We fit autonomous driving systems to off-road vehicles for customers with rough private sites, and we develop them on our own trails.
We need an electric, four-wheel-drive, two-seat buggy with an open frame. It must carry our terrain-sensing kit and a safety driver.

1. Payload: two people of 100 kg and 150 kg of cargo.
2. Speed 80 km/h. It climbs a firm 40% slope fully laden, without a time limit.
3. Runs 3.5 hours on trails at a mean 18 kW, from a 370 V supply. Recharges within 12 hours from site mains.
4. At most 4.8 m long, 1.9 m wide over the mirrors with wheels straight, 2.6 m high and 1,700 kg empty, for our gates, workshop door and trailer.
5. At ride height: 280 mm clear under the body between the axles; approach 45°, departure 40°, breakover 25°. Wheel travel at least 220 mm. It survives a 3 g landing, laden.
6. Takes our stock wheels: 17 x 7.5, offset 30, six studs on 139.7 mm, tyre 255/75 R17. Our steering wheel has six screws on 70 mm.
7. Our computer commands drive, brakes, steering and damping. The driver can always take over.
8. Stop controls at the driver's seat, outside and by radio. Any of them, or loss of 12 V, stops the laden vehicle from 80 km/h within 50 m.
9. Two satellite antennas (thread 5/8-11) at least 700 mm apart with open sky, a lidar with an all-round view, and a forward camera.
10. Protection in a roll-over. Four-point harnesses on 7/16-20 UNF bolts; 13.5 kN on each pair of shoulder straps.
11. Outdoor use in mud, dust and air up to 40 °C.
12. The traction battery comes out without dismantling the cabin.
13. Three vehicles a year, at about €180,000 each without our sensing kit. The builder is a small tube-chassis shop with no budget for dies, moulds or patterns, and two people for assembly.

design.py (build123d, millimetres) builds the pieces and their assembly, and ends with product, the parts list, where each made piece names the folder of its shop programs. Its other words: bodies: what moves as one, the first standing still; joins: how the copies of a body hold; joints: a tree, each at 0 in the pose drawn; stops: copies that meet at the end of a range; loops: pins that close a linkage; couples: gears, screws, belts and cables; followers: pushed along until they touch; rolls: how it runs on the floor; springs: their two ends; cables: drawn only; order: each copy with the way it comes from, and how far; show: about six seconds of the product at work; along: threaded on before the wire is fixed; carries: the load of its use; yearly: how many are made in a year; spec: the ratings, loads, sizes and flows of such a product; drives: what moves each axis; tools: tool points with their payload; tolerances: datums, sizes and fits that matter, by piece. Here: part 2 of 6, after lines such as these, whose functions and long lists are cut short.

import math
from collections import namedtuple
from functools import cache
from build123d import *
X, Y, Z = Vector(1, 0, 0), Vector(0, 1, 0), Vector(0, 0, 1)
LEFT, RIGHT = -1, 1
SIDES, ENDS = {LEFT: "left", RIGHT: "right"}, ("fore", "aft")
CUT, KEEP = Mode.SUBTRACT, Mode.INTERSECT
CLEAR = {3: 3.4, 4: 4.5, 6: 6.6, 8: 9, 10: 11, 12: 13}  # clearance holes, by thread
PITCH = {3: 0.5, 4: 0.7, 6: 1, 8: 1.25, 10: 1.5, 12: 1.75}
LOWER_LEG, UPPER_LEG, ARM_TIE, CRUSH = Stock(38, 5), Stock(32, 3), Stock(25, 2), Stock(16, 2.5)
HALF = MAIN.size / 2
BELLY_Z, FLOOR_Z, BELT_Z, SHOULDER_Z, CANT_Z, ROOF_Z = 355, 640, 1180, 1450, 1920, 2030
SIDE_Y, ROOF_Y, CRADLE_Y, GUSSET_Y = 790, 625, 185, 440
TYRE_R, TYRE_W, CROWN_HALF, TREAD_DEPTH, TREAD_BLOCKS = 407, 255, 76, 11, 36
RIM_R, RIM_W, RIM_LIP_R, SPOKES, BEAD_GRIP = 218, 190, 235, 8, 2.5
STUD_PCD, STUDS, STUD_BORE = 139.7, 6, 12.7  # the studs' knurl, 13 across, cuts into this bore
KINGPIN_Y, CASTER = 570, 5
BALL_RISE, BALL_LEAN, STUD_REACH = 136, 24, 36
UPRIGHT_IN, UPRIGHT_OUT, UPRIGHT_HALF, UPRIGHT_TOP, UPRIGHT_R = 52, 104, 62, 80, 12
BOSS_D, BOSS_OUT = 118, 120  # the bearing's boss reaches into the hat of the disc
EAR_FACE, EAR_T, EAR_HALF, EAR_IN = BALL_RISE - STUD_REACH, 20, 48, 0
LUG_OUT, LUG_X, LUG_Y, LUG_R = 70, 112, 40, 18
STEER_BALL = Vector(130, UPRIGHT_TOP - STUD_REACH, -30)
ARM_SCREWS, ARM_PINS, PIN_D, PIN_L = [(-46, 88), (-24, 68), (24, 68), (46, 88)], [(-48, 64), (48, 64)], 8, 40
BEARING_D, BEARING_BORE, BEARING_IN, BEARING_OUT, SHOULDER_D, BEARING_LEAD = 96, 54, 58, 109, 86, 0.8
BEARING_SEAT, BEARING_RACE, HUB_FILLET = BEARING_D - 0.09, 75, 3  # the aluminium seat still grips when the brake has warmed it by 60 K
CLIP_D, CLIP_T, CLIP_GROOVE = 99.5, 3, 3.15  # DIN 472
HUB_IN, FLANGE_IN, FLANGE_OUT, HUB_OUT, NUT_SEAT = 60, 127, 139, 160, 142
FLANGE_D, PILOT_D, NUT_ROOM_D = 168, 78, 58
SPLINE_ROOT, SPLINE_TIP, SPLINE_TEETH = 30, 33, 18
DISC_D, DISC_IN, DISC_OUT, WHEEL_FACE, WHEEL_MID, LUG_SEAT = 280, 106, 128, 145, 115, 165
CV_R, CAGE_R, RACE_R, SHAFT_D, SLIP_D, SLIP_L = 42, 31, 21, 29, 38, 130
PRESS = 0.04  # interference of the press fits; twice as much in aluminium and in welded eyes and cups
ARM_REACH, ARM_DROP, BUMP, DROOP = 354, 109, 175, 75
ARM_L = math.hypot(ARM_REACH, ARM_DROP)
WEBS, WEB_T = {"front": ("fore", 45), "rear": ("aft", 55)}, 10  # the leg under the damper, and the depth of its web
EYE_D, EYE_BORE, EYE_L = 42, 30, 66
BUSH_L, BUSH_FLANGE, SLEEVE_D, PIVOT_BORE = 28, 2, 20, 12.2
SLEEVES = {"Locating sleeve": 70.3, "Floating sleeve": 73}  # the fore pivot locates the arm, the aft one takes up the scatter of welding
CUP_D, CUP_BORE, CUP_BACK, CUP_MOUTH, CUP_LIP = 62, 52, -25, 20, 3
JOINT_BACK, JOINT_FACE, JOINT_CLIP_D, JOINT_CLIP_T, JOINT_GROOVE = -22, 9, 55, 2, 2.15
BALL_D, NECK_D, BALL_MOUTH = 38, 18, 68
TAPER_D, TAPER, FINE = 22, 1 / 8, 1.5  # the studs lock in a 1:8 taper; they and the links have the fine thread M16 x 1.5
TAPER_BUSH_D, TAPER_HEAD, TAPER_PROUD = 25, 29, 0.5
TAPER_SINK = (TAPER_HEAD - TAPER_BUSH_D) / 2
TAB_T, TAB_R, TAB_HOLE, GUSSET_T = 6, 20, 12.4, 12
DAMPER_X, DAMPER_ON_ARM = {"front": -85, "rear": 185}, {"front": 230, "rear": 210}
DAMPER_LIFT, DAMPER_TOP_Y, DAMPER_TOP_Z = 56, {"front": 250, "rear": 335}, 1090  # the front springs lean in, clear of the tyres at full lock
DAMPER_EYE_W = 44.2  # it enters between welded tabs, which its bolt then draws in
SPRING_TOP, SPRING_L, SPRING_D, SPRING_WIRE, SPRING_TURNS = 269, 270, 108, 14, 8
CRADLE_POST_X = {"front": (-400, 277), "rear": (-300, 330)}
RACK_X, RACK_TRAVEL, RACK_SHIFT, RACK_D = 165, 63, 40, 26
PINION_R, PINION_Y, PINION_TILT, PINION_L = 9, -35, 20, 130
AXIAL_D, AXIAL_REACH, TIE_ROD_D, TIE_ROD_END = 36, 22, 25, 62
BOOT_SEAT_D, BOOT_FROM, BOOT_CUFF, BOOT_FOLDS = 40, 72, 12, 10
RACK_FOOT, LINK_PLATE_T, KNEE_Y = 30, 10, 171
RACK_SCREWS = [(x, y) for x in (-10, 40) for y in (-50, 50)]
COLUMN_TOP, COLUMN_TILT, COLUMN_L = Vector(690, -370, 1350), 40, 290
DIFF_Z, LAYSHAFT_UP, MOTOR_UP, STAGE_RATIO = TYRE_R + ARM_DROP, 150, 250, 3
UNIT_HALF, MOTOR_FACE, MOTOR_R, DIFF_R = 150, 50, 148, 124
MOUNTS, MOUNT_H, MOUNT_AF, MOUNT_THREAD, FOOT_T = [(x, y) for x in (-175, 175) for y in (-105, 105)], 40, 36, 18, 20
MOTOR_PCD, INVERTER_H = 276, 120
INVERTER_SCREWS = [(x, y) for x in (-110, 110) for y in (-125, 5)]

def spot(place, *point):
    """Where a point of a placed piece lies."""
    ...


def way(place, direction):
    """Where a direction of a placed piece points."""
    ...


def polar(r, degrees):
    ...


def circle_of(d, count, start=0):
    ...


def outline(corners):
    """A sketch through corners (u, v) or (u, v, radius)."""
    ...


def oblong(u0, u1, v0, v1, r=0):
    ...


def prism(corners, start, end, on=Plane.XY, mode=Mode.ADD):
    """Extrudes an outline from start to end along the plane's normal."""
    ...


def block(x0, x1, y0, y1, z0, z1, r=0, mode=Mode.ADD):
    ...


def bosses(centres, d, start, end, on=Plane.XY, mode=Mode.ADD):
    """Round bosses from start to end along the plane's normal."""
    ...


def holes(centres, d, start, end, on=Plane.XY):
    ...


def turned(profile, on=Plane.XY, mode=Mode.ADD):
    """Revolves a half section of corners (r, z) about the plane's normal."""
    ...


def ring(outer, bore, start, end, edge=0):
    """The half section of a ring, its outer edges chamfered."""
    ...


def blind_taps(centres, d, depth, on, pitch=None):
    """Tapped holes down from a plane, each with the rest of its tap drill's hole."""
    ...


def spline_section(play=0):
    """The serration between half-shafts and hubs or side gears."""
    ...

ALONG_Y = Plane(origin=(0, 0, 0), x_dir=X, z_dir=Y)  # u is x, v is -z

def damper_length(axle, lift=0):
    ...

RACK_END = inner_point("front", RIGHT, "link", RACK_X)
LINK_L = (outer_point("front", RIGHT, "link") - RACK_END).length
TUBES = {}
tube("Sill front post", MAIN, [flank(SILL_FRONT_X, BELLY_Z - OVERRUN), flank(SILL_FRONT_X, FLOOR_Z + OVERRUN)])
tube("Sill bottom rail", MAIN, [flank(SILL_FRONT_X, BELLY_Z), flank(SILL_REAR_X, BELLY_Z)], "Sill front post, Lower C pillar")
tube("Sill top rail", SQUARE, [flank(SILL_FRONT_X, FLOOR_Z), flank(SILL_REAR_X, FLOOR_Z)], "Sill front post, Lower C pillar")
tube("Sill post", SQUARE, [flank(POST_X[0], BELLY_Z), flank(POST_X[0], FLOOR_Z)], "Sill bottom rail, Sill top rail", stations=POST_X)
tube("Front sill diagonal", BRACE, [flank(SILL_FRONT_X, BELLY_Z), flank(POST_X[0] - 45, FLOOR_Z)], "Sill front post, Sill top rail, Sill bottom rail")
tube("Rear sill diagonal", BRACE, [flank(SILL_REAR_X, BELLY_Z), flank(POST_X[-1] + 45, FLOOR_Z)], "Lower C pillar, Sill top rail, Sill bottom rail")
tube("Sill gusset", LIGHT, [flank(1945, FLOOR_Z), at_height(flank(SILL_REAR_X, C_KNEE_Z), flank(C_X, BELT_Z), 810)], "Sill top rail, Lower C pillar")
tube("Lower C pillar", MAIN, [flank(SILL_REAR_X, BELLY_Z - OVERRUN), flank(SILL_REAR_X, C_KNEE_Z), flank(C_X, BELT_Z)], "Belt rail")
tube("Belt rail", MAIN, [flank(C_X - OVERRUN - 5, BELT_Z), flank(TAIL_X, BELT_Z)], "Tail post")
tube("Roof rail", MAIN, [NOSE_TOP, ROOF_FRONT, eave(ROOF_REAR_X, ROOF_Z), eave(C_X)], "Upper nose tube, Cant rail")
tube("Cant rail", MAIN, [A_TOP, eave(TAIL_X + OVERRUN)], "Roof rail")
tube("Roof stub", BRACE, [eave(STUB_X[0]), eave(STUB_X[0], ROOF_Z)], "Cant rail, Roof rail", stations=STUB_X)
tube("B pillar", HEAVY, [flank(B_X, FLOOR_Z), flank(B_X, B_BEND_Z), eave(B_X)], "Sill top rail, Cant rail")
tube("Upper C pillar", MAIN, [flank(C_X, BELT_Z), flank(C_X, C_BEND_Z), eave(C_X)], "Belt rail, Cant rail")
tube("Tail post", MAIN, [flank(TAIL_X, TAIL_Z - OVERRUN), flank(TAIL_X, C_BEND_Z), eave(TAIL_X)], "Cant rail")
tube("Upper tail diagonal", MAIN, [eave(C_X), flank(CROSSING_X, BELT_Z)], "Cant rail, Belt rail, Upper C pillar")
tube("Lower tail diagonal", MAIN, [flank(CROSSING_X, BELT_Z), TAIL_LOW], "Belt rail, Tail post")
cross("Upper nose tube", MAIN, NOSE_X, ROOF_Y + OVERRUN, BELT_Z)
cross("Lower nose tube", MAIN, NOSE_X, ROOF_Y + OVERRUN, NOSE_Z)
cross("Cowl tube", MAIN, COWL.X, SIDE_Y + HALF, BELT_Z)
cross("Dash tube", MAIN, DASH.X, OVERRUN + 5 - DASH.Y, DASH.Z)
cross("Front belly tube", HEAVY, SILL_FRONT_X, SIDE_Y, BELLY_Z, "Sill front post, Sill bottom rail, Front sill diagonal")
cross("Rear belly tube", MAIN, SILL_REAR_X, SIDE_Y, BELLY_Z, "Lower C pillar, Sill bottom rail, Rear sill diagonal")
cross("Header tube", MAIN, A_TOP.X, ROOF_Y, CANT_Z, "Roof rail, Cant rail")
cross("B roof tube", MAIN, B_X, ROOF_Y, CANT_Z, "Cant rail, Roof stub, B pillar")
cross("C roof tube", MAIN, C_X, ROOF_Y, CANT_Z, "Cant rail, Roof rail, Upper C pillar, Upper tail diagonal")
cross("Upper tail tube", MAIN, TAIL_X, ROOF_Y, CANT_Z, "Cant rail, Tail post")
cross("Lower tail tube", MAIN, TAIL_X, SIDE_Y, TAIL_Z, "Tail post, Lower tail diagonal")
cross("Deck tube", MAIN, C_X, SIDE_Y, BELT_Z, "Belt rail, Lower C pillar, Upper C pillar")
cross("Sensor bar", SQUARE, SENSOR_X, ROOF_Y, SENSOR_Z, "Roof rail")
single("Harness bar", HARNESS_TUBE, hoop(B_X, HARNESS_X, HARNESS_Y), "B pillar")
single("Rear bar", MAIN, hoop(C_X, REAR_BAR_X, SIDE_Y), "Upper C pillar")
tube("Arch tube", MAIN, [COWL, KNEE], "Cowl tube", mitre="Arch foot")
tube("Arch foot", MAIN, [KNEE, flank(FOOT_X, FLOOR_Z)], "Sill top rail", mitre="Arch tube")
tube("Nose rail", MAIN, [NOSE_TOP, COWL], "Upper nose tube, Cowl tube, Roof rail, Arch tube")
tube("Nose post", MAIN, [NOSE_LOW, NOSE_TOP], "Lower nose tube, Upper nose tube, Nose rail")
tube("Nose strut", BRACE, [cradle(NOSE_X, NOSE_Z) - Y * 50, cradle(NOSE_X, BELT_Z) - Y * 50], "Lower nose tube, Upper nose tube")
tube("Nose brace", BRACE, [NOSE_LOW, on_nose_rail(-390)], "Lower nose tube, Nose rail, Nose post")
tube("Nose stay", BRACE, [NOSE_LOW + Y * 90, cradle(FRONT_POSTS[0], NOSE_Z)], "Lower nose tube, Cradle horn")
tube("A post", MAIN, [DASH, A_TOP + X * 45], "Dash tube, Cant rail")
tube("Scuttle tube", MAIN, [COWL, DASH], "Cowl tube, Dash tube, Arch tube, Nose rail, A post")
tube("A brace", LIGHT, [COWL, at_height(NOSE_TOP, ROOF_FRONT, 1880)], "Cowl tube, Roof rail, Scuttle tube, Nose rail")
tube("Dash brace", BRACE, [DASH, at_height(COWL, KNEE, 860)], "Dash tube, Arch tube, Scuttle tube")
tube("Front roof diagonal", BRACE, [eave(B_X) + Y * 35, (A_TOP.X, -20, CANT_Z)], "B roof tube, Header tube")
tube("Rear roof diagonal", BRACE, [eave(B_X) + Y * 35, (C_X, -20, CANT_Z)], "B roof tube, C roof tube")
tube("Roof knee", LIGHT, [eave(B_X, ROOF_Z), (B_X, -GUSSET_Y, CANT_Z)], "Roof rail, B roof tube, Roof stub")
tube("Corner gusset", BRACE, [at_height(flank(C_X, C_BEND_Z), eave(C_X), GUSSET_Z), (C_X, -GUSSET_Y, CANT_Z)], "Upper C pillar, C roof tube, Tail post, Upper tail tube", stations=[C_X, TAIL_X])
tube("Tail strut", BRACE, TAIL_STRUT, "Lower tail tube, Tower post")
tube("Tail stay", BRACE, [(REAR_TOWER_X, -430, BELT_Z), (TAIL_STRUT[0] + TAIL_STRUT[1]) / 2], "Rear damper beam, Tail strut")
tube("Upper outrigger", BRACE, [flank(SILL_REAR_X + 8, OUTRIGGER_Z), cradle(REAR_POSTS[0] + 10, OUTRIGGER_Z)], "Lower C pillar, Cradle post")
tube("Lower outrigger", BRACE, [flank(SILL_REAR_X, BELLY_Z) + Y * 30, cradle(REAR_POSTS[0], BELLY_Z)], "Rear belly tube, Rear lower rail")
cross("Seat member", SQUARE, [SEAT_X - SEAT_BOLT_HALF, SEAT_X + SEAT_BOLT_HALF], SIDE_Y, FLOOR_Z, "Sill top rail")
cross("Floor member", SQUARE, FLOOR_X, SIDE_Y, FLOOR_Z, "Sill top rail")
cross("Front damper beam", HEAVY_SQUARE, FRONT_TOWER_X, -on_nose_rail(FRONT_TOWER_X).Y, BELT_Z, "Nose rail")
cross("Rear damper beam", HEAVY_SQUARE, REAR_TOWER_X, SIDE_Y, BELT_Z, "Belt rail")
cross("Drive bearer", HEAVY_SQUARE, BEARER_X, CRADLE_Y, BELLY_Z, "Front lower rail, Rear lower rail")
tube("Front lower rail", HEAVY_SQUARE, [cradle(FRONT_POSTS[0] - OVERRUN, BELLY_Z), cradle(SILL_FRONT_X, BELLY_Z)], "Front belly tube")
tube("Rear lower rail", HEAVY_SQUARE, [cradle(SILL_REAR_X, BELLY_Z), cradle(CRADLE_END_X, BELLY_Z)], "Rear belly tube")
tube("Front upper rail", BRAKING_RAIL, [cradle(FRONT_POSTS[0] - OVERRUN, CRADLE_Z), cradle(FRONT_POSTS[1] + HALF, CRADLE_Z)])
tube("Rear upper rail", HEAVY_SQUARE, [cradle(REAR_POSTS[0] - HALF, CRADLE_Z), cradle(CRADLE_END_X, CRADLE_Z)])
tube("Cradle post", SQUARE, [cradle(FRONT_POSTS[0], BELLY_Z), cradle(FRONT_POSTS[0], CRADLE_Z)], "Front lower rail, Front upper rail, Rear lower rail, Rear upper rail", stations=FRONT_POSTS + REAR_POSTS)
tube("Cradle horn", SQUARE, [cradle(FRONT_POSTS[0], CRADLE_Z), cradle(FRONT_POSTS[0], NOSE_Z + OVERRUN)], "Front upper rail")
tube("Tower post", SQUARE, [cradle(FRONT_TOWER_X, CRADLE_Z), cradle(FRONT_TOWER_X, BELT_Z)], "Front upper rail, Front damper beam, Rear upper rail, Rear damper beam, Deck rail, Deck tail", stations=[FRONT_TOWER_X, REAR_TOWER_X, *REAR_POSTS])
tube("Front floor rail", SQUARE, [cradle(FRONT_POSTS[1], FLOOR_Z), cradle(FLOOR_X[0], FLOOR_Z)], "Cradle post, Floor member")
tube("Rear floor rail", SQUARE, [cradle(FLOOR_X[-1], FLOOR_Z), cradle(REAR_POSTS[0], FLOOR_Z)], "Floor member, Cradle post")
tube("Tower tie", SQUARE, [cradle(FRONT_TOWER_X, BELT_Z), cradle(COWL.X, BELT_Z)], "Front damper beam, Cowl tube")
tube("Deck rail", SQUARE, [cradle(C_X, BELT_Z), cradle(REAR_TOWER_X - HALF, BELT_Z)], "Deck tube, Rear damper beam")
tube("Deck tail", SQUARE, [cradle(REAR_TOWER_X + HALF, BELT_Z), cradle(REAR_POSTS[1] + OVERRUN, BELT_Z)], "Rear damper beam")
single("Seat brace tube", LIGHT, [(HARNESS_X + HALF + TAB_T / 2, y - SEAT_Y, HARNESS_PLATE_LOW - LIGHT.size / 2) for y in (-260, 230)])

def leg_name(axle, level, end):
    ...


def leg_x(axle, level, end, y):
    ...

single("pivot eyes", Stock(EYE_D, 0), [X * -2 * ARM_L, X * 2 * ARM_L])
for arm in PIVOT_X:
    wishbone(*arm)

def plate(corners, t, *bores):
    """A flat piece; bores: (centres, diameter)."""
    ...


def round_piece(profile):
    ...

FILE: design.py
def make_upper_damper_tab():
    top = BELT_Z + 12 - DAMPER_TOP_Z
    return plate([(-38, top, 5), (-TAB_R, -TAB_R, TAB_R), (TAB_R, -TAB_R, TAB_R), (38, top, 5)], TAB_T, ([(0, 0)], TAB_HOLE))


def make_lower_damper_tab():
    foot = LOWER_LEG.size / 2 + GUSSET_T - DAMPER_LIFT
    return plate([(-30, foot), (30, foot), (17, TAB_R, 18), (-17, TAB_R, 18)], TAB_T, ([(0, 0)], TAB_HOLE))


def arm_gusset(axle):
    """Ties both legs of a lower wishbone together under the damper."""
    near, far = DAMPER_ON_ARM[axle] - 40, DAMPER_ON_ARM[axle] + 40
    fore = [min(leg_x(axle, "lower", "fore", y) - 10, DAMPER_X[axle] - 38) for y in (near, far)]
    aft = [max(leg_x(axle, "lower", "aft", y) + 10, DAMPER_X[axle] + 38) for y in (near, far)]
    return plate([(fore[0], near, 6), (aft[0], near, 6), (aft[1], far, 6), (fore[1], far, 6)], GUSSET_T, ([(5, DAMPER_ON_ARM[axle])], 36))


def make_front_arm_gusset():
    return arm_gusset("front")


def make_rear_arm_gusset():
    return arm_gusset("rear")


def arm_web(axle):
    """Stands under the leg that carries the damper and is deepest there; u runs from the cup."""
    end, deep = WEBS[axle]
    eye, cup = TUBES[leg_name(axle, "lower", end)].points
    length = (eye - cup).length
    peak, first, last = length * (1 - DAMPER_ON_ARM[axle] / ARM_L), 50, length - 90
    return plate([(first, 0), (first, -10, 4), (peak - 35, -deep, 40), (peak + 70, -deep, 60), (last, -10, 4), (last, 0)], WEB_T)


def make_front_arm_web():
    return arm_web("front")


def make_rear_arm_web():
    return arm_web("rear")


def make_rail_doubler():
    """Stiffens a front upper rail under the tower, where braking bends it most."""
    return plate(both_sides([(-220, 6, 4), (-150, 16, 40), (150, 16, 40), (220, 6, 4)]), WEB_T)


def make_shelf_knee():
    return plate([(0, 0), (0, -60), (8, -60), (60, -8), (60, 0)], TAB_T)


def link_plate(axle, *bores):
    """A shelf in front of the cradle's rear posts, for the rack or the toe bar."""
    back, wide = CRADLE_POST_X[axle][1] - HALF - RACK_X, CRADLE_Y + 15
    corners = [(-24, -140, 8), (back - 25, -wide, 8), (back, -wide), (back, wide), (back - 25, wide, 8), (-24, 140, 8)]
    return plate(corners, LINK_PLATE_T, *bores)


def make_rack_shelf():
    return link_plate("front", (RACK_SCREWS, CLEAR[10]))


def make_toe_shelf():
    return link_plate("rear")


RACK_HALF, TOE_BAR_W, TOE_BAR_H, LINK_THREAD = RACK_END.Y - AXIAL_REACH, 30, 50, 32
TIE_ROD_L = round(LINK_L - 2 * TIE_ROD_END)


def make_toe_bar():
    with BuildPart() as part:
        block(-TOE_BAR_W / 2, TOE_BAR_W / 2, -RACK_HALF, RACK_HALF, -RACK_FOOT, TOE_BAR_H - RACK_FOOT)
        for side in SIDES:
            blind_taps([(0, 0)], 16, LINK_THREAD, Plane(Y * side * RACK_HALF, z_dir=Y * side), FINE)
    return part.part


def make_drive_mount():
    """A solid pillar: the axle's torque pulls on it with 6 kN."""
    with BuildPart() as part:
        with BuildSketch():
            RegularPolygon(MOUNT_AF / 2, 6, major_radius=False)
        extrude(amount=MOUNT_H)
        holes([(0, 0)], 10 - PITCH[10], 0, MOUNT_H)
        holes([(0, 0)], 10, 0, MOUNT_THREAD)
        holes([(0, 0)], 10, MOUNT_H - MOUNT_THREAD, MOUNT_H)
    return part.part


def make_tie_rod():
    with BuildPart() as part:
        with BuildSketch():
            RegularPolygon(TIE_ROD_D / 2, 6, major_radius=False)
        extrude(amount=TIE_ROD_L)
        for end in (Plane.XY.offset(TIE_ROD_L), Plane.YX):
            blind_taps([(0, 0)], 16, LINK_THREAD, end, FINE)
    return part.part


# Turned pieces: (outside, inside) half sections, both from the first end to the second
EYE_SECTION = (ring(EYE_D, 0, -EYE_L / 2, EYE_L / 2, 0.5)[1:-1],
               [(EYE_BORE / 2 + 1, -EYE_L / 2), (EYE_BORE / 2, 1 - EYE_L / 2), (EYE_BORE / 2, EYE_L / 2 - 1), (EYE_BORE / 2 + 1, EYE_L / 2)])
BUSH_R, BUSH_BORE = (EYE_BORE + 2 * PRESS) / 2, SLEEVE_D / 2
BUSH_SECTION = ([(BUSH_R - 1, -BUSH_L), (BUSH_R, 2 - BUSH_L), (BUSH_R, 0), (EYE_D / 2 - 1, 0), (EYE_D / 2 - 1, BUSH_FLANGE)],
                [(BUSH_BORE + 0.5, -BUSH_L), (BUSH_BORE, 0.5 - BUSH_L), (BUSH_BORE, BUSH_FLANGE - 0.5), (BUSH_BORE + 0.5, BUSH_FLANGE)])
SLEEVE_SECTIONS = {name: (ring(SLEEVE_D - 0.25, 0, -length / 2, length / 2, 0.8)[1:-1], [(PIVOT_BORE / 2, -length / 2), (PIVOT_BORE / 2, length / 2)]) for name, length in SLEEVES.items()}
CUP_R = CUP_BORE / 2
CUP_SECTION = (ring(CUP_D, 0, CUP_BACK, CUP_MOUTH, 1)[1:-1],
               [(CUP_R - CUP_LIP, CUP_BACK), (CUP_R - CUP_LIP, JOINT_BACK), (CUP_R, JOINT_BACK), (CUP_R, CUP_MOUTH - 5), (CUP_R + 3.5, CUP_MOUTH)])
TAPER_BUSH_R, TAPER_BUSH_END = (TAPER_BUSH_D + PRESS) / 2, EAR_T - TAPER_PROUD
TAPER_BUSH_SECTION = ([(TAPER_HEAD / 2, -TAPER_PROUD), (TAPER_HEAD / 2, 0), (TAPER_BUSH_R, TAPER_HEAD / 2 - TAPER_BUSH_R), (TAPER_BUSH_R, TAPER_BUSH_END - 1), (TAPER_BUSH_R - 0.5, TAPER_BUSH_END)],
                      [((TAPER_D - PRESS) / 2, -TAPER_PROUD), ((TAPER_D - PRESS - TAPER * EAR_T) / 2, TAPER_BUSH_END)])
HUB_SEAT_R, HUB_PILOT_R = (BEARING_BORE + PRESS) / 2, (SPLINE_ROOT - 1) / 2
HUB_SECTION = ([(HUB_SEAT_R - 1, HUB_IN), (HUB_SEAT_R, HUB_IN + 2), (HUB_SEAT_R, BEARING_OUT, HUB_FILLET), (36, BEARING_OUT), (36, BOSS_OUT - 2), (45, FLANGE_IN), (FLANGE_D / 2 - 1, FLANGE_IN),
                (FLANGE_D / 2, FLANGE_IN + 1), (FLANGE_D / 2, FLANGE_OUT - 1), (FLANGE_D / 2 - 1, FLANGE_OUT), (PILOT_D / 2, FLANGE_OUT), (PILOT_D / 2, HUB_OUT - 1), (PILOT_D / 2 - 1, HUB_OUT)],
               [(HUB_PILOT_R, HUB_IN), (HUB_PILOT_R, NUT_SEAT), (NUT_ROOM_D / 2, NUT_SEAT), (NUT_ROOM_D / 2, HUB_OUT - 1), (NUT_ROOM_D / 2 + 1, HUB_OUT)])


def closed(section):
    return section[0] + section[1][::-1]


def make_pivot_eye():
    return round_piece(closed(EYE_SECTION))


def make_pivot_bush():
    return round_piece(closed(BUSH_SECTION))


def make_locating_sleeve():
    return round_piece(closed(SLEEVE_SECTIONS["Locating sleeve"]))


def make_floating_sleeve():
    return round_piece(closed(SLEEVE_SECTIONS["Floating sleeve"]))


def make_ball_joint_cup():
    """The joint is pressed in against the lip, and a circlip takes the stud's pull."""
    with BuildPart() as part:
        turned(closed(CUP_SECTION))
        holes([(0, 0)], JOINT_CLIP_D, JOINT_FACE, JOINT_FACE + JOINT_GROOVE)
    return part.part


def make_taper_bush():
    """A steel seat for a stud's taper; the nut wedges the stud into it, draws its head into the countersink and clamps the ear."""
    return round_piece(closed(TAPER_BUSH_SECTION))


def make_hub():
    with BuildPart() as part:
        turned(closed(HUB_SECTION))
        prism(spline_section(), HUB_IN, NUT_SEAT, mode=CUT)
        holes(circle_of(STUD_PCD, STUDS), STUD_BORE, FLANGE_IN, FLANGE_OUT)  # six studs on PCD 139.7
    return part.part


ARM_THREAD, PIN_DEPTH = 24, PIN_L - EAR_T + 2
EAR_LAND, EAR_BEVEL, EAR_CHAMFER = 16, 40, 9  # the ear's underside is cut back for the wishbone at full droop and lock
EAR_SEAT, EAR_RIB, EAR_ROOT_R = EAR_T - EAR_FACE, 18, 4  # a rib on each side of the stud's nut carries the ear's bending into the body
EAR_FLANK = [(EAR_LAND, -EAR_FACE, 3), (EAR_HALF, (EAR_HALF - EAR_LAND) * math.tan(math.radians(EAR_BEVEL)) - EAR_FACE, 4),
             (EAR_HALF, EAR_SEAT + EAR_RIB, 4), (EAR_HALF - EAR_RIB, EAR_SEAT + EAR_RIB, 4), (EAR_HALF - EAR_RIB, EAR_SEAT, 12)]
EAR_OUTLINE = EAR_FLANK + [(-x, y, r) for x, y, r in EAR_FLANK[::-1]]


def upright_outline(side, lugs=True):
    """Seen along the wheel's axis; the caliper's lugs point rearward."""
    lug = [(UPRIGHT_HALF, -LUG_Y - LUG_R, UPRIGHT_R), (LUG_X + LUG_R, -LUG_Y - LUG_R, LUG_R), (LUG_X + LUG_R, LUG_Y + LUG_R, LUG_R)]
    corners = [(-UPRIGHT_HALF, UPRIGHT_TOP, 4), (-UPRIGHT_HALF, -EAR_FACE, UPRIGHT_R), (UPRIGHT_HALF, -EAR_FACE, UPRIGHT_R), *lug * lugs, (UPRIGHT_HALF, UPRIGHT_TOP, 0)]
    return [(-side * x, y, r) for x, y, r in corners]


def caliper_screws(side):
    return [(-side * LUG_X, y) for y in (-LUG_Y, LUG_Y)]


def taper_bush_seat(on):
    """A reamed hole up from the plane, countersunk for the head of a taper bush."""
    turned([(0, 0), (TAPER_HEAD / 2, 0), (TAPER_BUSH_D / 2, TAPER_SINK), (TAPER_BUSH_D / 2, EAR_T), (0, EAR_T)], on, CUT)


def upright(side):
    with BuildPart() as part:
        block(-UPRIGHT_HALF, UPRIGHT_HALF, -EAR_FACE - 2 * EAR_ROOT_R, UPRIGHT_TOP, UPRIGHT_IN, UPRIGHT_OUT)
        prism(EAR_OUTLINE, EAR_IN, UPRIGHT_IN)
        fillet(part.edges(Select.LAST).group_by(Axis.Z)[-1], EAR_ROOT_R)
        for hand in SIDES:
            along_bevel = Plane((hand * EAR_LAND, -EAR_FACE, EAR_IN), Z, polar(1, hand * EAR_BEVEL))
            prism([(0, -EAR_CHAMFER), (EAR_CHAMFER, 0), (0, EAR_CHAMFER)], -EAR_HALF, EAR_HALF, along_bevel, CUT)
        prism(upright_outline(side, False), EAR_IN, UPRIGHT_OUT, mode=KEEP)
        prism(upright_outline(side), UPRIGHT_IN, LUG_OUT)
        bosses([(0, 0)], BOSS_D, UPRIGHT_OUT, BOSS_OUT)
        holes([(0, 0)], SHOULDER_D, UPRIGHT_IN, BEARING_IN)
        seat = BEARING_SEAT / 2
        turned([(0, BEARING_IN), (seat, BEARING_IN), (seat, BOSS_OUT - BEARING_LEAD), (seat + BEARING_LEAD, BOSS_OUT), (0, BOSS_OUT)], mode=CUT)
        holes([(0, 0)], CLIP_D, BEARING_OUT, BEARING_OUT + CLIP_GROOVE)
        holes(caliper_screws(side), CLEAR[12], UPRIGHT_IN, LUG_OUT)
        taper_bush_seat(Plane((0, -EAR_FACE, BALL_LEAN), z_dir=Y))
        blind_taps([(x, -z) for x, z in ARM_SCREWS], 12, ARM_THREAD, ALONG_Y.offset(UPRIGHT_TOP))
        for x, z in ARM_PINS:
            turned([(0, 0), (PIN_D / 2, 0), (PIN_D / 2, -PIN_DEPTH), (0, -PIN_DEPTH - 0.3 * PIN_D)], Plane((x, UPRIGHT_TOP, z), z_dir=Y), CUT)
    return part.part


def make_upright_left():
    return upright(LEFT)


def make_upright_right():
    return upright(RIGHT)


STEER_ARM_STUDS = [(0, -BALL_LEAN), (STEER_BALL.X, STEER_BALL.Z)]


def make_steering_arm():
    """Caps the upright and carries the upper ball and the link's ball; it is turned over for the other side."""
    tip, back = STEER_BALL.X + 22, STEER_BALL.Z - 21
    corners = [(-UPRIGHT_HALF, UPRIGHT_OUT, 8), (-UPRIGHT_HALF, UPRIGHT_IN, 20), (-20, back + 4, 22), (tip, back, 20), (tip, back + 38, 20), (UPRIGHT_HALF, 34, 30), (UPRIGHT_HALF, UPRIGHT_OUT, 8)]
    with BuildPart() as part:
        prism(corners, 0, EAR_T)
        holes(ARM_SCREWS, CLEAR[12], 0, EAR_T)
        holes(ARM_PINS, PIN_D, 0, EAR_T)
        for u, v in STEER_ARM_STUDS:
            taper_bush_seat(Plane((u, v, 0), X, Z))
            taper_bush_seat(Plane((u, v, EAR_T), X, -Z))
    return part.part


# ---------------------------------------------------------------- bought running gear


def ball_seat(d, mouth):
    """Hollows a housing for a ball at the origin, open toward +z by the half angle mouth."""
    Sphere(d / 2 + 0.03, mode=CUT)
    turned([(0, 0), polar(2 * d, 90 - mouth), (0, 2 * d)], mode=CUT)


def hexagon(across, z0, z1):
    prism(circle_of(across / math.cos(math.pi / 6), 6), z0, z1)


def make_ball_joint_housing():
    with BuildPart() as part:
        turned(ring(CUP_BORE + 2 * PRESS, 0, JOINT_BACK, JOINT_FACE, 1))
        ball_seat(BALL_D, BALL_MOUTH)
    return part.part


def circlip(outer, bore, z, t):
    with BuildPart() as part:
        turned(ring(outer, bore, z, z + t))
        block(-outer / 10, outer / 10, 0, outer, z, z + t, mode=CUT)
    return part.part


def make_ball_joint_circlip():
    return circlip(JOINT_CLIP_D, 45, JOINT_FACE, JOINT_CLIP_T)


STUD_SHANK, STUD_TIP = STUD_REACH + EAR_T - 2.5, STUD_REACH + EAR_T + 20


def make_ball_stud():
    """The neck swells to the taper; a key in the tip holds the stud while its nut is run down."""
    taper = [((TAPER_D - TAPER * (z - STUD_REACH + TAPER_PROUD)) / 2, z) for z in (STUD_REACH - 2, STUD_SHANK - 0.5)]
    with BuildPart() as part:
        Sphere(BALL_D / 2)
        turned([(0, 0), (NECK_D / 2, 0), (NECK_D / 2, BALL_D / 2), *taper, (8, STUD_SHANK), (8, STUD_TIP - 1), (7, STUD_TIP), (0, STUD_TIP)])
        prism(circle_of(6 / math.cos(math.pi / 6), 6), STUD_TIP - 6, STUD_TIP, mode=CUT)
    return part.part


def flange_nut(d, flange, across, height):
    with BuildPart() as part:
        bosses([(0, 0)], flange, 0, height / 5)
        hexagon(across, height / 5, height)
        holes([(0, 0)], d, 0, height)
    return part.part


def make_stud_lock_nut():
    return flange_nut(16, 34.5, 24, 16)


def make_spring_pin():
    with BuildPart() as part:
        turned(ring(PIN_D + PRESS, PIN_D - 3, -PIN_L, 0, 0.8))
        block(-0.5, 0.5, -PIN_D, 0, -PIN_L, 0, mode=CUT)
    return part.part


def make_track_rod_stud():
    return make_ball_stud()


SHANK_TIP, PIN_THREAD = TIE_ROD_END + 26, 42


def make_track_rod_end():
    with BuildPart() as part:
        turned(ring(BALL_D + 10, 0, JOINT_BACK, JOINT_FACE, 3))
        bosses([(0, 0)], 16, 0, SHANK_TIP, Plane.YZ)
        ball_seat(BALL_D, BALL_MOUTH)
    return part.part


def make_inner_joint_housing():
    with BuildPart() as part:
        turned(ring(AXIAL_D, 0, 8 - AXIAL_REACH, 6, 2))
        hexagon(30, -AXIAL_REACH, 8 - AXIAL_REACH)
        bosses([(0, 0)], 16, -AXIAL_REACH - 24, -AXIAL_REACH)
        ball_seat(26, 66)
    return part.part


def make_inner_joint_pin():
    """Turned in its ball by the hexagon, it screws into the tie rod and sets the toe."""
    with BuildPart() as part:
        Sphere(13)
        turned([(0, 0), (6.5, 0), (6.5, 26), (8, 32), (8, SHANK_TIP), (0, SHANK_TIP)])
        hexagon(17, 32, PIN_THREAD)
    return part.part


def make_wheel_bearing_outer():
    return round_piece(ring(BEARING_D, BEARING_RACE + 0.1, BEARING_IN, BEARING_OUT, 1.5))


def make_wheel_bearing_inner():
    bore, race, edge = BEARING_BORE / 2, BEARING_RACE / 2, HUB_FILLET + 0.5
    return round_piece([(bore, BEARING_IN), (race, BEARING_IN), (race, BEARING_OUT), (bore + edge, BEARING_OUT), (bore, BEARING_OUT - edge)])


def make_bearing_circlip():
    return circlip(CLIP_D, 84, BEARING_OUT, CLIP_T)


def make_wheel_stud():
    knurl = (STUD_BORE + 2 * PRESS) / 2  # the knurl at half the height of its teeth
    return round_piece([(0, FLANGE_IN - 5), (9, FLANGE_IN - 5), (9, FLANGE_IN), (knurl, FLANGE_IN), (knurl, FLANGE_OUT - 1), (6, FLANGE_OUT), (6, LUG_SEAT + 18), (0, LUG_SEAT + 18)])


def make_wheel_nut():
    with BuildPart() as part:
        hexagon(19, 4, 24)
        turned([(0, 0), (12, 0), (12, 4), (9, 4), (9, 31, 6), (0, 31)])
        holes([(0, 0)], 12, 0, 23)
    return part.part


def make_axle_nut():
    return flange_nut(24, 46, 32, 24)


def make_brake_disc():
    hat = FLANGE_D / 2 + 1
    with BuildPart() as part:
        turned([(PILOT_D / 2 + 0.1, FLANGE_OUT), (hat, FLANGE_OUT), (hat, DISC_IN), (DISC_D / 2, DISC_IN), (DISC_D / 2, DISC_IN + 7), (hat + 12, DISC_IN + 7), (hat + 12, DISC_OUT - 7),
                (DISC_D / 2, DISC_OUT - 7), (DISC_D / 2, DISC_OUT), (hat + 6, DISC_OUT), (hat + 6, WHEEL_FACE), (PILOT_D / 2 + 0.1, WHEEL_FACE)])
        turned([(0, FLANGE_OUT), (PILOT_D / 2 + 1.5, FLANGE_OUT), (0, FLANGE_OUT + PILOT_D / 2)], mode=CUT)
        holes(circle_of(STUD_PCD, STUDS), 13, FLANGE_OUT, WHEEL_FACE)
    return part.part


CALIPER_PORT, PARKING_PLUG = Vector(148, 0, LUG_OUT - 10), Vector(153, 36, LUG_OUT - 30)
FRONT_PISTON_D, REAR_PISTON_D, PAD_GAP = 38, 25, 0.2  # 70% of the braking is at the front


def caliper(parking):
    with BuildPart() as part:
        prism([(96, -62, 8), (145, -78, 14), (168, -30, 40), (168, 30, 40), (145, 78, 14), (96, 62, 8)], LUG_OUT, 150)
        chamfer(part.faces().sort_by(Axis.Z)[-1].edges(), 4)
        bosses([(122, -26), (122, 26)], (REAR_PISTON_D if parking else FRONT_PISTON_D) + 6, 148, 154)
        bosses([(CALIPER_PORT.X, 0)], 16, CALIPER_PORT.Z, LUG_OUT)  # port M10 x 1
        if parking:
            bosses([(PARKING_PLUG.X, PARKING_PLUG.Y)], 40, PARKING_PLUG.Z, DISC_IN - 6)  # motor and spindle
        holes([(0, 0)], DISC_D + 6, DISC_IN - PAD_GAP, DISC_OUT + PAD_GAP)
        holes(caliper_screws(LEFT), 12, LUG_OUT, LUG_OUT + 28)
    return part.part


def make_brake_caliper():
    return caliper(False)


def make_parking_caliper():
    return caliper(True)


VALVE = Plane((RIM_R - 10, 0, WHEEL_MID + 45), z_dir=(-1, 0, 1))


def make_tyre_valve():
    return round_piece([(0, -10), (5.65, -10), (5.65, 12), (3.8, 24), (3.8, 34), (5, 34), (5, 46, 2), (0, 46)])


def make_wheel():
    """A cast mesh wheel: eight forked spokes inside a wide lip."""
    inner, outer = WHEEL_MID - RIM_W / 2, WHEEL_MID + RIM_W / 2
    step = 360 / SPOKES
    with BuildPart() as part:
        turned([(PILOT_D / 2 + 0.1, WHEEL_FACE), (88, WHEEL_FACE), (92, 162), (207, outer - 24), (207, outer + 2), (140, outer - 6), (92, 186), (PILOT_D / 2 + 3, 182), (PILOT_D / 2 + 0.1, 176)])
        between = [(100, -15, 4), (136, -17.5, 6), (199, -7.5, 4), (199, 7.5, 4), (136, 17.5, 6), (100, 15, 4)]
        fork = [(150, step / 2, 3), (200, step / 2 - 10.5, 4), (200, step / 2 + 10.5, 4)]
        windows = [outline([(*polar(r, a + step * k), edge) for r, a, edge in window]) for window in (between, fork) for k in range(SPOKES)]
        extrude(windows, 2 * outer, dir=Z, mode=CUT)
        turned([(RIM_LIP_R, inner - 10, 3), (RIM_LIP_R, inner), (RIM_R, inner), (RIM_R, inner + 28), (RIM_R - 6, inner + 36), (RIM_R - 6, outer - 36), (RIM_R, outer - 28), (RIM_R, outer),
                (RIM_LIP_R, outer), (RIM_LIP_R, outer + 14, 4), (211, outer + 14, 3), (205, outer), (205, inner + 20), (212, inner - 10)])
        holes(circle_of(STUD_PCD, STUDS), 13, WHEEL_FACE, LUG_SEAT)
        holes(circle_of(STUD_PCD, STUDS), 32, LUG_SEAT, outer)
        holes([(0, 0)], 11.3, -14, 46, VALVE)  # valve hole 11.3
        holes(circle_of(2 * RIM_LIP_R - 25, 2 * SPOKES, step / 4), 9, outer + 11, outer + 14)
    return part.part


def make_tyre():
    """An all-terrain casing with five staggered rows of blocks."""
    half, bead, floor = TYRE_W / 2, RIM_W / 2, TYRE_R - TREAD_DEPTH
    lining = [(TYRE_R - 26, bead + 2, 30), (305, half - 10, 90), (RIM_R - BEAD_GRIP, bead - 16, 0)]
    wall = [(RIM_R - BEAD_GRIP, bead, 0), (RIM_LIP_R + 1, bead, 0), (RIM_LIP_R + 5, bead + 16, 4), (285, half, 90), (335, half, 90), (TYRE_R - 28, half - 5, 0), (TYRE_R - 11, half - 12, 0), (TYRE_R - 3, half - 27, 0)]
    tread = [(r, w + on, 0) for w in (72, 24) for r, on in ((TYRE_R, 4), (floor, 4), (floor, -4), (TYRE_R, -4))]
    side = lining + wall + tread
    shoulder = [(floor + 1, 72), (floor + 1, 90), (floor - 8, half - 17), (floor - 40, half + 2), (TYRE_R + 2, half + 2), (TYRE_R + 2, 72)]
    gaps = [[(r, -w) for r, w in shoulder], *[oblong(floor + 1, TYRE_R + 2, w, w + 48) for w in (-72, -24, 24)], shoulder]
    with BuildPart() as part:
        turned([(r, WHEEL_MID + w, edge) for r, w, edge in side] + [(r, WHEEL_MID - w, edge) for r, w, edge in side[::-1]])
        extrude([Rot(0, 0, 360 * (k + row / 2) / TREAD_BLOCKS) * Pos(0, 0, WHEEL_MID) * (Plane.XZ * outline(gap))
                 for row, gap in enumerate(gaps) for k in range(TREAD_BLOCKS)], 15, mode=CUT)
    return part.part


def joint_bell(neck, shoulder, spline_end):
    """The outer race of a constant-velocity joint, open toward -z, with its splined stub along +z."""
    Sphere(CV_R)
    bosses([(0, 0)], neck, 0, shoulder)
    prism(spline_section(0.03), shoulder, spline_end)
    Sphere(CAGE_R + 0.03, mode=CUT)
    holes([(0, 0)], 3 * CV_R, -CV_R, -6)


def make_outer_cv_joint():
    with BuildPart() as part:
        joint_bell(68, BEARING_IN, NUT_SEAT - 6)
        turned(ring(24, 0, NUT_SEAT - 8, NUT_SEAT + 34, 1.5))
    return part.part


INNER_CV_Y, SPLINE_DEPTH = KINGPIN_Y - ARM_REACH, 40
SHAFT_CLIP_Z = INNER_CV_Y - UNIT_HALF + SPLINE_DEPTH


def make_inner_cv_joint():
    with BuildPart() as part:
        joint_bell(44, INNER_CV_Y - UNIT_HALF - 2, SHAFT_CLIP_Z + 6)
        turned(ring(2 * SPLINE_TIP, SPLINE_ROOT - 5, SHAFT_CLIP_Z, SHAFT_CLIP_Z + 2), mode=CUT)
    return part.part


def make_shaft_circlip():
    return circlip(SPLINE_ROOT + 1.4, SPLINE_ROOT - 3, SHAFT_CLIP_Z, 2)


def make_cv_cage():
    with BuildPart() as part:
        Sphere(CAGE_R)
        Sphere(RACE_R + 0.03, mode=CUT)
        bosses([(0, 0)], 3 * CAGE_R, -4, 14, mode=KEEP)
    return part.part


def make_half_shaft():
    with BuildPart() as part:
        bosses([(0, 0)], SHAFT_D, 0, ARM_L)
        turned(ring(SLIP_D, 0, (ARM_L - SLIP_L) / 2, (ARM_L + SLIP_L) / 2, 3))  # sealed slip spline
        with Locations((0, 0, 0), (0, 0, ARM_L)):
            Sphere(RACE_R)
    return part.part


def make_cv_boot():
    folds = [(r - dip, z + rise) for r, z in ((41, 34), (37, 50), (32, 66), (26, 82)) for dip, rise in ((0, 0), (9, 8))]
    with BuildPart() as part:
        turned([(SHAFT_D / 2, 20), (42, 20), *folds, (17, 104), (SHAFT_D / 2, 104)])
        Sphere(CV_R + 0.4, mode=CUT)
    return part.part


PISTON_Z, PISTON_H, BUMPER_Z, BUMPER_H, PACKER_T = 335, 20, SPRING_TOP + SPRING_L - 4, 20, 3  # down from the top eye
RESERVOIR = Vector(0, -85, -105)


def damper_eye(z):
    bosses([(0, z)], 42, -14, 14, Plane.YZ)
    bosses([(0, z)], 24, -DAMPER_EYE_W / 2, DAMPER_EYE_W / 2, Plane.YZ)
    holes([(0, z)], 12.1, -HALF, HALF, Plane.YZ)

def damper_body(axle):
    """Top eye, cylinder and piggyback reservoir; it meets the bump stop in bump and the piston in droop."""
    squeeze, stretch = damper_length(axle) - damper_length(axle, BUMP), damper_length(axle, -DROOP) - damper_length(axle)
    length = BUMPER_Z - BUMPER_H - PACKER_T - squeeze
    with BuildPart() as part:
        turned([(0, -12), (13, -12), (13, -30), (31, -42), (31, -length, 4), (0, -length)])
        damper_eye(0)
        block(-12, 12, RESERVOIR.Y, 0, RESERVOIR.Z - 24, RESERVOIR.Z - 4)
        turned(ring(46, 0, -150, 0, 4), Plane(RESERVOIR))
        holes([(0, 0)], 52, -PISTON_Z - stretch, PISTON_H - PISTON_Z + squeeze + BUMPER_H)
        holes([(0, 0)], 22.1, -length, -PISTON_Z)
    return part.part


def damper_rod(axle):
    length, seat = damper_length(axle), -SPRING_TOP - SPRING_L
    with BuildPart() as part:
        turned([(0, PISTON_H - PISTON_Z), (25.95, PISTON_H - PISTON_Z), (25.95, -PISTON_Z), (11, -PISTON_Z), (11, seat + 4), (38, seat + 4), (38, seat), (SPRING_D / 2, seat),
                (SPRING_D / 2, seat - 5), (11, seat - 12), (11, 14 - length), (0, 14 - length)])
        damper_eye(-length)
    return part.part


def make_front_damper_body():
    return damper_body("front")


def make_rear_damper_body():
    return damper_body("rear")


def make_front_damper_rod():
    return damper_rod("front")


def make_rear_damper_rod():
    return damper_rod("rear")


def make_bump_stop():
    return round_piece(ring(56, 22, -BUMPER_Z, BUMPER_H - BUMPER_Z, 4))


def make_bump_stop_packer():
    with BuildPart() as part:
        turned(ring(50, 22, BUMPER_H - BUMPER_Z, BUMPER_H - BUMPER_Z + PACKER_T))
        block(-10.6, 10.6, -30, 0, -BUMPER_Z, 0, mode=CUT)
    return part.part


def make_spring_adjuster():
    return round_piece([(31, -135), (43, -135, 4), (43, 8 - SPRING_TOP), (SPRING_D / 2, 8 - SPRING_TOP), (SPRING_D / 2, -SPRING_TOP), (38, -SPRING_TOP), (38, -SPRING_TOP - 6), (31, -SPRING_TOP - 6)])


def make_coil_spring():
    with BuildPart() as part:
        coil = Edge.make_helix(SPRING_L / SPRING_TURNS, SPRING_L, (SPRING_D - SPRING_WIRE) / 2)
        with BuildSketch(Plane(coil @ 0, z_dir=coil % 0)):
            Circle(SPRING_WIRE / 2)
        sweep(path=Wire([coil.trim(k / SPRING_TURNS / 2, (k + 1) / SPRING_TURNS / 2) for k in range(2 * SPRING_TURNS)]), is_frenet=True)
        block(-SPRING_D, SPRING_D, -SPRING_D, SPRING_D, 0.01, SPRING_L - 0.01, mode=KEEP)  # ground ends
    return part.part


# ---------------------------------------------------------------- bought drive unit: z across the vehicle, y down

MOTOR_AT, LAYSHAFT_AT = (0, -MOTOR_UP), (0, -LAYSHAFT_UP)
FOOT_DOWN = DIFF_Z - BELLY_Z - HALF - MOUNT_H
COVER_FACE = UNIT_HALF - 18
FIRST_PINION_R, SECOND_PINION_R = (MOTOR_UP - LAYSHAFT_UP) / (STAGE_RATIO + 1), LAYSHAFT_UP / (STAGE_RATIO + 1)
PHASES = (-40, 0, 40)
MOTOR_PHASE_UP, MOTOR_PORTS = 105, [(70, 20), (105, 20)]


def gear_case(inset):
    low, high = DIFF_R - inset, MOTOR_R - inset
    lean = math.asin((high - low) / MOTOR_UP)
    foot, head = low * math.tan(math.pi / 4 - lean / 2), high * math.tan(math.pi / 4 + lean / 2)
    return [(-foot, low, low - 1), (foot, low, low - 1), (head, -MOTOR_UP - high, high - 1), (-head, -MOTOR_UP - high, high - 1)]


def make_reducer_case():
    with BuildPart() as part:
        prism(gear_case(0), MOTOR_FACE, COVER_FACE)
        turned([(0, -UNIT_HALF), (52, -UNIT_HALF), (56, -90), (82, -60), (82, MOTOR_FACE), (0, MOTOR_FACE)])
        prism([(-205, -135, 25), (-145, -135, 25), (-60, -40), (60, -40), (145, -135, 25), (205, -135, 25), (205, 135, 25), (145, 135, 25), (60, 48), (-60, 48), (-145, 135, 25), (-205, 135, 25)], -FOOT_DOWN, FOOT_T - FOOT_DOWN, Plane.XZ)
        prism([(-150, FOOT_DOWN - 5), (-70, 20), (70, 20), (150, FOOT_DOWN - 5)], -25, 25)
        prism(gear_case(7), MOTOR_FACE + 16, COVER_FACE, mode=CUT)
        turned([(0, -UNIT_HALF), (20.1, -UNIT_HALF), (20.1, -100), (45, -100), (45, -80), (74, -52), (74, COVER_FACE), (0, COVER_FACE)], mode=CUT)
        holes([MOTOR_AT], 56, MOTOR_FACE, COVER_FACE)
        holes([MOTOR_AT], 110.1, MOTOR_FACE, MOTOR_FACE + 5)
        holes([LAYSHAFT_AT], 62, MOTOR_FACE + 2, COVER_FACE)
        holes([(u, v - MOTOR_UP) for u, v in circle_of(MOTOR_PCD, 6)], 8, MOTOR_FACE, MOTOR_FACE + 15)
        holes(MOUNTS, CLEAR[10], -FOOT_DOWN, FOOT_T - FOOT_DOWN, Plane.XZ)
    return part.part


def make_reducer_cover():
    with BuildPart() as part:
        prism(gear_case(0), COVER_FACE, UNIT_HALF)
        chamfer(part.faces().sort_by(Axis.Z)[-1].edges(), 8)
        holes([MOTOR_AT, LAYSHAFT_AT], 62, COVER_FACE, COVER_FACE + 14)
        holes([(0, 0)], 90, COVER_FACE, COVER_FACE + 14)
        holes([(0, 0)], 40.2, COVER_FACE, UNIT_HALF)
    return part.part


def stepped(*steps, bore=0):
    """The half section of a shaft: z, then (radius, z) for each step."""
    points, z = [(bore / 2, steps[0])], steps[0]
    for r, end in steps[1:]:
        points += [(r, z), (r, end)]
        z = end
    return points + [(bore / 2, z)]


def make_input_pinion():
    with BuildPart() as part:
        turned(stepped(MOTOR_FACE + 8, (21, 103), (FIRST_PINION_R - 0.2, COVER_FACE), (15, COVER_FACE + 13)))
        prism(spline_section(), MOTOR_FACE, 100, mode=CUT)
    return part.part


def make_layshaft():
    return round_piece(stepped(MOTOR_FACE + 3, (15, MOTOR_FACE + 16), (19, 68), (SECOND_PINION_R - 0.2, 103), (FIRST_PINION_R * STAGE_RATIO - 0.2, 129), (19, COVER_FACE), (15, COVER_FACE + 13)))


def make_differential():
    with BuildPart() as part:
        turned(stepped(-99, (27.5, -80), (36, -48), (68, 69), (SECOND_PINION_R * STAGE_RATIO - 0.2, 101), (36, COVER_FACE - 6), (27.5, COVER_FACE + 13), bore=40.1))
        holes([(0, 0)], 92, -36, 36)
        for side in SIDES:  # bevel planets on their cross pin
            turned([(0, 0), (8, 0), (8, 30), (17, 30), (27, 44), (27, 50), (0, 50)], Plane((0, 0, 0), z_dir=X * side))
    return part.part


def make_side_gear():
    with BuildPart() as part:
        turned([(0, 18), (30, 18), (43, 27.5), (43, 35.95), (20, 35.95), (20, UNIT_HALF + 2), (0, UNIT_HALF + 2)])
        prism(spline_section(), UNIT_HALF - SPLINE_DEPTH, UNIT_HALF + 2, mode=CUT)
        holes([(0, 0)], SPLINE_TIP + 1, UNIT_HALF - SPLINE_DEPTH - 8, UNIT_HALF - SPLINE_DEPTH)
    return part.part


def make_reducer_ball_bearing():
    return round_piece(ring(62, 30.04, 0, 14, 1))


def make_reducer_taper_bearing():
    return round_piece(ring(90, 55.04, 0, 20, 1))


def make_motor_housing():
    """A ribbed water jacket with a flange and pilot, a saddle for the inverter and three phase glands."""
    back, jacket = 12 - UNIT_HALF, MOTOR_R - 22
    ribs = [(jacket + up, z + on) for z in range(-115, 0, 28) for up, on in ((0, 0), (3, 2), (3, 10), (0, 12))]
    with BuildPart() as part:
        turned([(0, -UNIT_HALF), (52, -UNIT_HALF, 4), (56, back), (jacket, back, 8), *ribs, (jacket, MOTOR_FACE - 12), (MOTOR_R, MOTOR_FACE - 12), (MOTOR_R, MOTOR_FACE),
                (55, MOTOR_FACE), (55, MOTOR_FACE + 4), (0, MOTOR_FACE + 4)])
        block(-125, 125, -MOTOR_R - 6, 10 - MOTOR_R, back, 18)
        block(-52, 52, -MOTOR_R, -100, back, 18)
        bosses([(u, -MOTOR_PHASE_UP) for u in PHASES], 28, -UNIT_HALF, back)
        bosses([(u, -v) for u, v in MOTOR_PORTS], 19, -UNIT_HALF, back)  # couplings for 12 mm hose
        turned(stepped(4 - UNIT_HALF, (35, -130), (36, -113), (116, 30), (36, 47), (19, MOTOR_FACE + 4)), mode=CUT)
        holes(circle_of(MOTOR_PCD, 6), CLEAR[8], MOTOR_FACE - 12, MOTOR_FACE)
        holes(INVERTER_SCREWS, 8, MOTOR_R - 10, MOTOR_R + 6, Plane.XZ)
    return part.part


def make_motor_stator():
    return round_piece([(85, -110, 5), (108, -110, 5), (108, -98), (116, -98), (116, 16), (108, 16), (108, 28, 5), (85, 28, 5), (85, 16), (83, 16), (83, -98), (85, -98)])


def make_motor_rotor():
    with BuildPart() as part:
        turned(stepped(-144, (12, -130), (17.5, -113), (22, -98), (82, 16), (22, 30), (17.5, MOTOR_FACE + 8)))
        prism(spline_section(0.08), MOTOR_FACE + 8, 96)
    return part.part


def make_motor_bearing():
    return round_piece(ring(72, 35.04, 0, 17, 1))


def make_motor_resolver():
    return round_piece(ring(70, 25, 4 - UNIT_HALF, -133))


INVERTER_HALF, INVERTER_ENDS = 95, (-UNIT_HALF + 12, UNIT_HALF - 12)
LOW_PORT, HIGH_PORT, SUPPLY_X, RESOLVER_X, WATER_X = 65, 100, (-20, 20), 62, (-40, 40)


def make_inverter():
    """Upright; the phase and supply glands face left, coolant and signals right."""
    with BuildPart() as part:
        block(-INVERTER_HALF, INVERTER_HALF, *INVERTER_ENDS, 0, INVERTER_H, 12)
        chamfer(part.faces().sort_by(Axis.Z)[-1].edges(), 5)
        block(-125, 125, INVERTER_ENDS[0], 20, 0, 12, 10)
        bosses([(u, LOW_PORT) for u in PHASES] + [(u, HIGH_PORT) for u in (*SUPPLY_X, RESOLVER_X)], 28, UNIT_HALF - 12, UNIT_HALF, Plane.XZ)
        bosses([(u, LOW_PORT) for u in WATER_X] + [(0, HIGH_PORT)], 19, -UNIT_HALF, 12 - UNIT_HALF, Plane.XZ)
        holes(INVERTER_SCREWS, CLEAR[8], 0, 12)
    return part.part


# ---------------------------------------------------------------- bought steering

PINION = Plane(Rot(0, PINION_TILT, 0) * Pos(-RACK_D / 2 - PINION_R - 0.2, PINION_Y, 0))
YOKE_SEAT, YOKE_END, PINCH = 34, 60, (14, -50)


def make_rack_housing():
    reach = RACK_HALF - RACK_TRAVEL
    nose = [(17, reach), (17, BOOT_FROM + BOOT_CUFF), (BOOT_SEAT_D / 2, BOOT_FROM + BOOT_CUFF)]
    with BuildPart() as part:
        turned([(0, reach), *nose, *[(r, -z) for r, z in nose[::-1]], (0, -reach)], ALONG_Y)
        block(-22, 54, -64, 64, -RACK_FOOT, -8, 8)
        turned(ring(44, 0, -14, 55, 2), PINION)
        holes([(0, 0)], RACK_D + 0.1, -reach, reach, ALONG_Y)
        holes([(0, 0)], 2 * PINION_R + 0.1, -10, 55, PINION)
        holes(RACK_SCREWS, 10, -RACK_FOOT, 18 - RACK_FOOT)
    return part.part


def rack_boot(side):
    start, end = BOOT_FROM + BOOT_CUFF, RACK_END.Y + side * RACK_SHIFT - BOOT_CUFF
    folds = [(26 if k % 2 else 19, start + (end - start) * k / (2 * BOOT_FOLDS)) for k in range(1, 2 * BOOT_FOLDS)]
    inside = [(BOOT_SEAT_D / 2, BOOT_FROM), (BOOT_SEAT_D / 2, start), *folds, (AXIAL_D / 2, end), (AXIAL_D / 2, end + BOOT_CUFF)]
    return round_piece(inside + [(r + 2, z) for r, z in inside[::-1]])


def make_rack_boot_left():
    return rack_boot(LEFT)


def make_rack_boot_right():
    return rack_boot(RIGHT)


def make_rack_bar():
    with BuildPart() as part:
        bosses([(0, 0)], RACK_D, -RACK_HALF, RACK_HALF, ALONG_Y)
        for side in SIDES:
            holes([(0, 0)], 16, side * RACK_HALF, side * (RACK_HALF - LINK_THREAD), ALONG_Y)
    return part.part


def make_rack_pinion():
    with BuildPart() as part:
        bosses([(0, 0)], 2 * PINION_R, -9.95, PINION_L - YOKE_END)
        hexagon(14, PINION_L - YOKE_END, PINION_L - YOKE_SEAT - 1)
    return part.part


def fork(on):
    """The two ears of a universal joint, with its pin along x and its hub toward -z."""
    across = Plane(on.origin, on.y_dir, on.x_dir)
    prism([(-9, -YOKE_SEAT), (9, -YOKE_SEAT), (9, 9, 8.5), (-9, 9, 8.5)], -21, 21, across)
    prism(oblong(-10, 10, -26, 10), -15, 15, across, CUT)
    holes([(0, 0)], 10.06, -21, 21, across)


def make_steering_yoke():
    with BuildPart() as part:
        bosses([(0, 0)], 26, -YOKE_END, -YOKE_SEAT)
        block(0, PINCH[0] + 8, -13, 13, -YOKE_END, PINCH[1] + 9)
        prism(circle_of(14 / math.cos(math.pi / 6), 6), -YOKE_END, -YOKE_SEAT, mode=CUT)
        block(0, PINCH[0] + 8, -1, 1, -YOKE_END, -YOKE_SEAT, mode=CUT)
        holes([PINCH], CLEAR[8], 0, 13, Plane.XZ)
        holes([PINCH], 8, -13, 0, Plane.XZ)
        fork(Plane.XY)
    return part.part


def make_steering_cross():
    with BuildPart() as part:
        for on in (Plane.YZ, Plane.XZ):
            turned(stepped(-21, (5, -14.95), (6, -8), (4, 8), (6, 14.95), (5, 21)), on)
        Box(16, 16, 14)
    return part.part


RACK_PLACE = Pos(RACK_X, 0, RACK_END.Z)
COLUMN_PLACE = Pos(COLUMN_TOP) * Rot(0, 90 - COLUMN_TILT, 0)
LOWER_CROSS, UPPER_CROSS = spot(RACK_PLACE * PINION.location, 0, 0, PINION_L), spot(COLUMN_PLACE, 0, 0, -COLUMN_L)
SHAFT_WAY = (UPPER_CROSS - LOWER_CROSS).normalized()
LOWER_PIN, UPPER_PIN = PINION.z_dir.cross(SHAFT_WAY).normalized(), way(COLUMN_PLACE, Z).cross(SHAFT_WAY).normalized()


def make_steering_shaft():
    """Its forks are phased so that the two joints cancel as far as their angles allow."""
    length = (UPPER_CROSS - LOWER_CROSS).length
    with BuildPart() as part:
        bosses([(0, 0)], 18, YOKE_SEAT, length - YOKE_SEAT)
        bosses([(0, 0)], 25, length / 2, length - YOKE_SEAT)  # collapsible sleeve
        fork(Plane((0, 0, 0), X, -Z))
        fork(Plane(Z * length, (UPPER_PIN.dot(LOWER_PIN), UPPER_PIN.dot(SHAFT_WAY.cross(LOWER_PIN)), 0), Z))
    return part.part


ASSIST_PLUG = Vector(52, 170, -185)
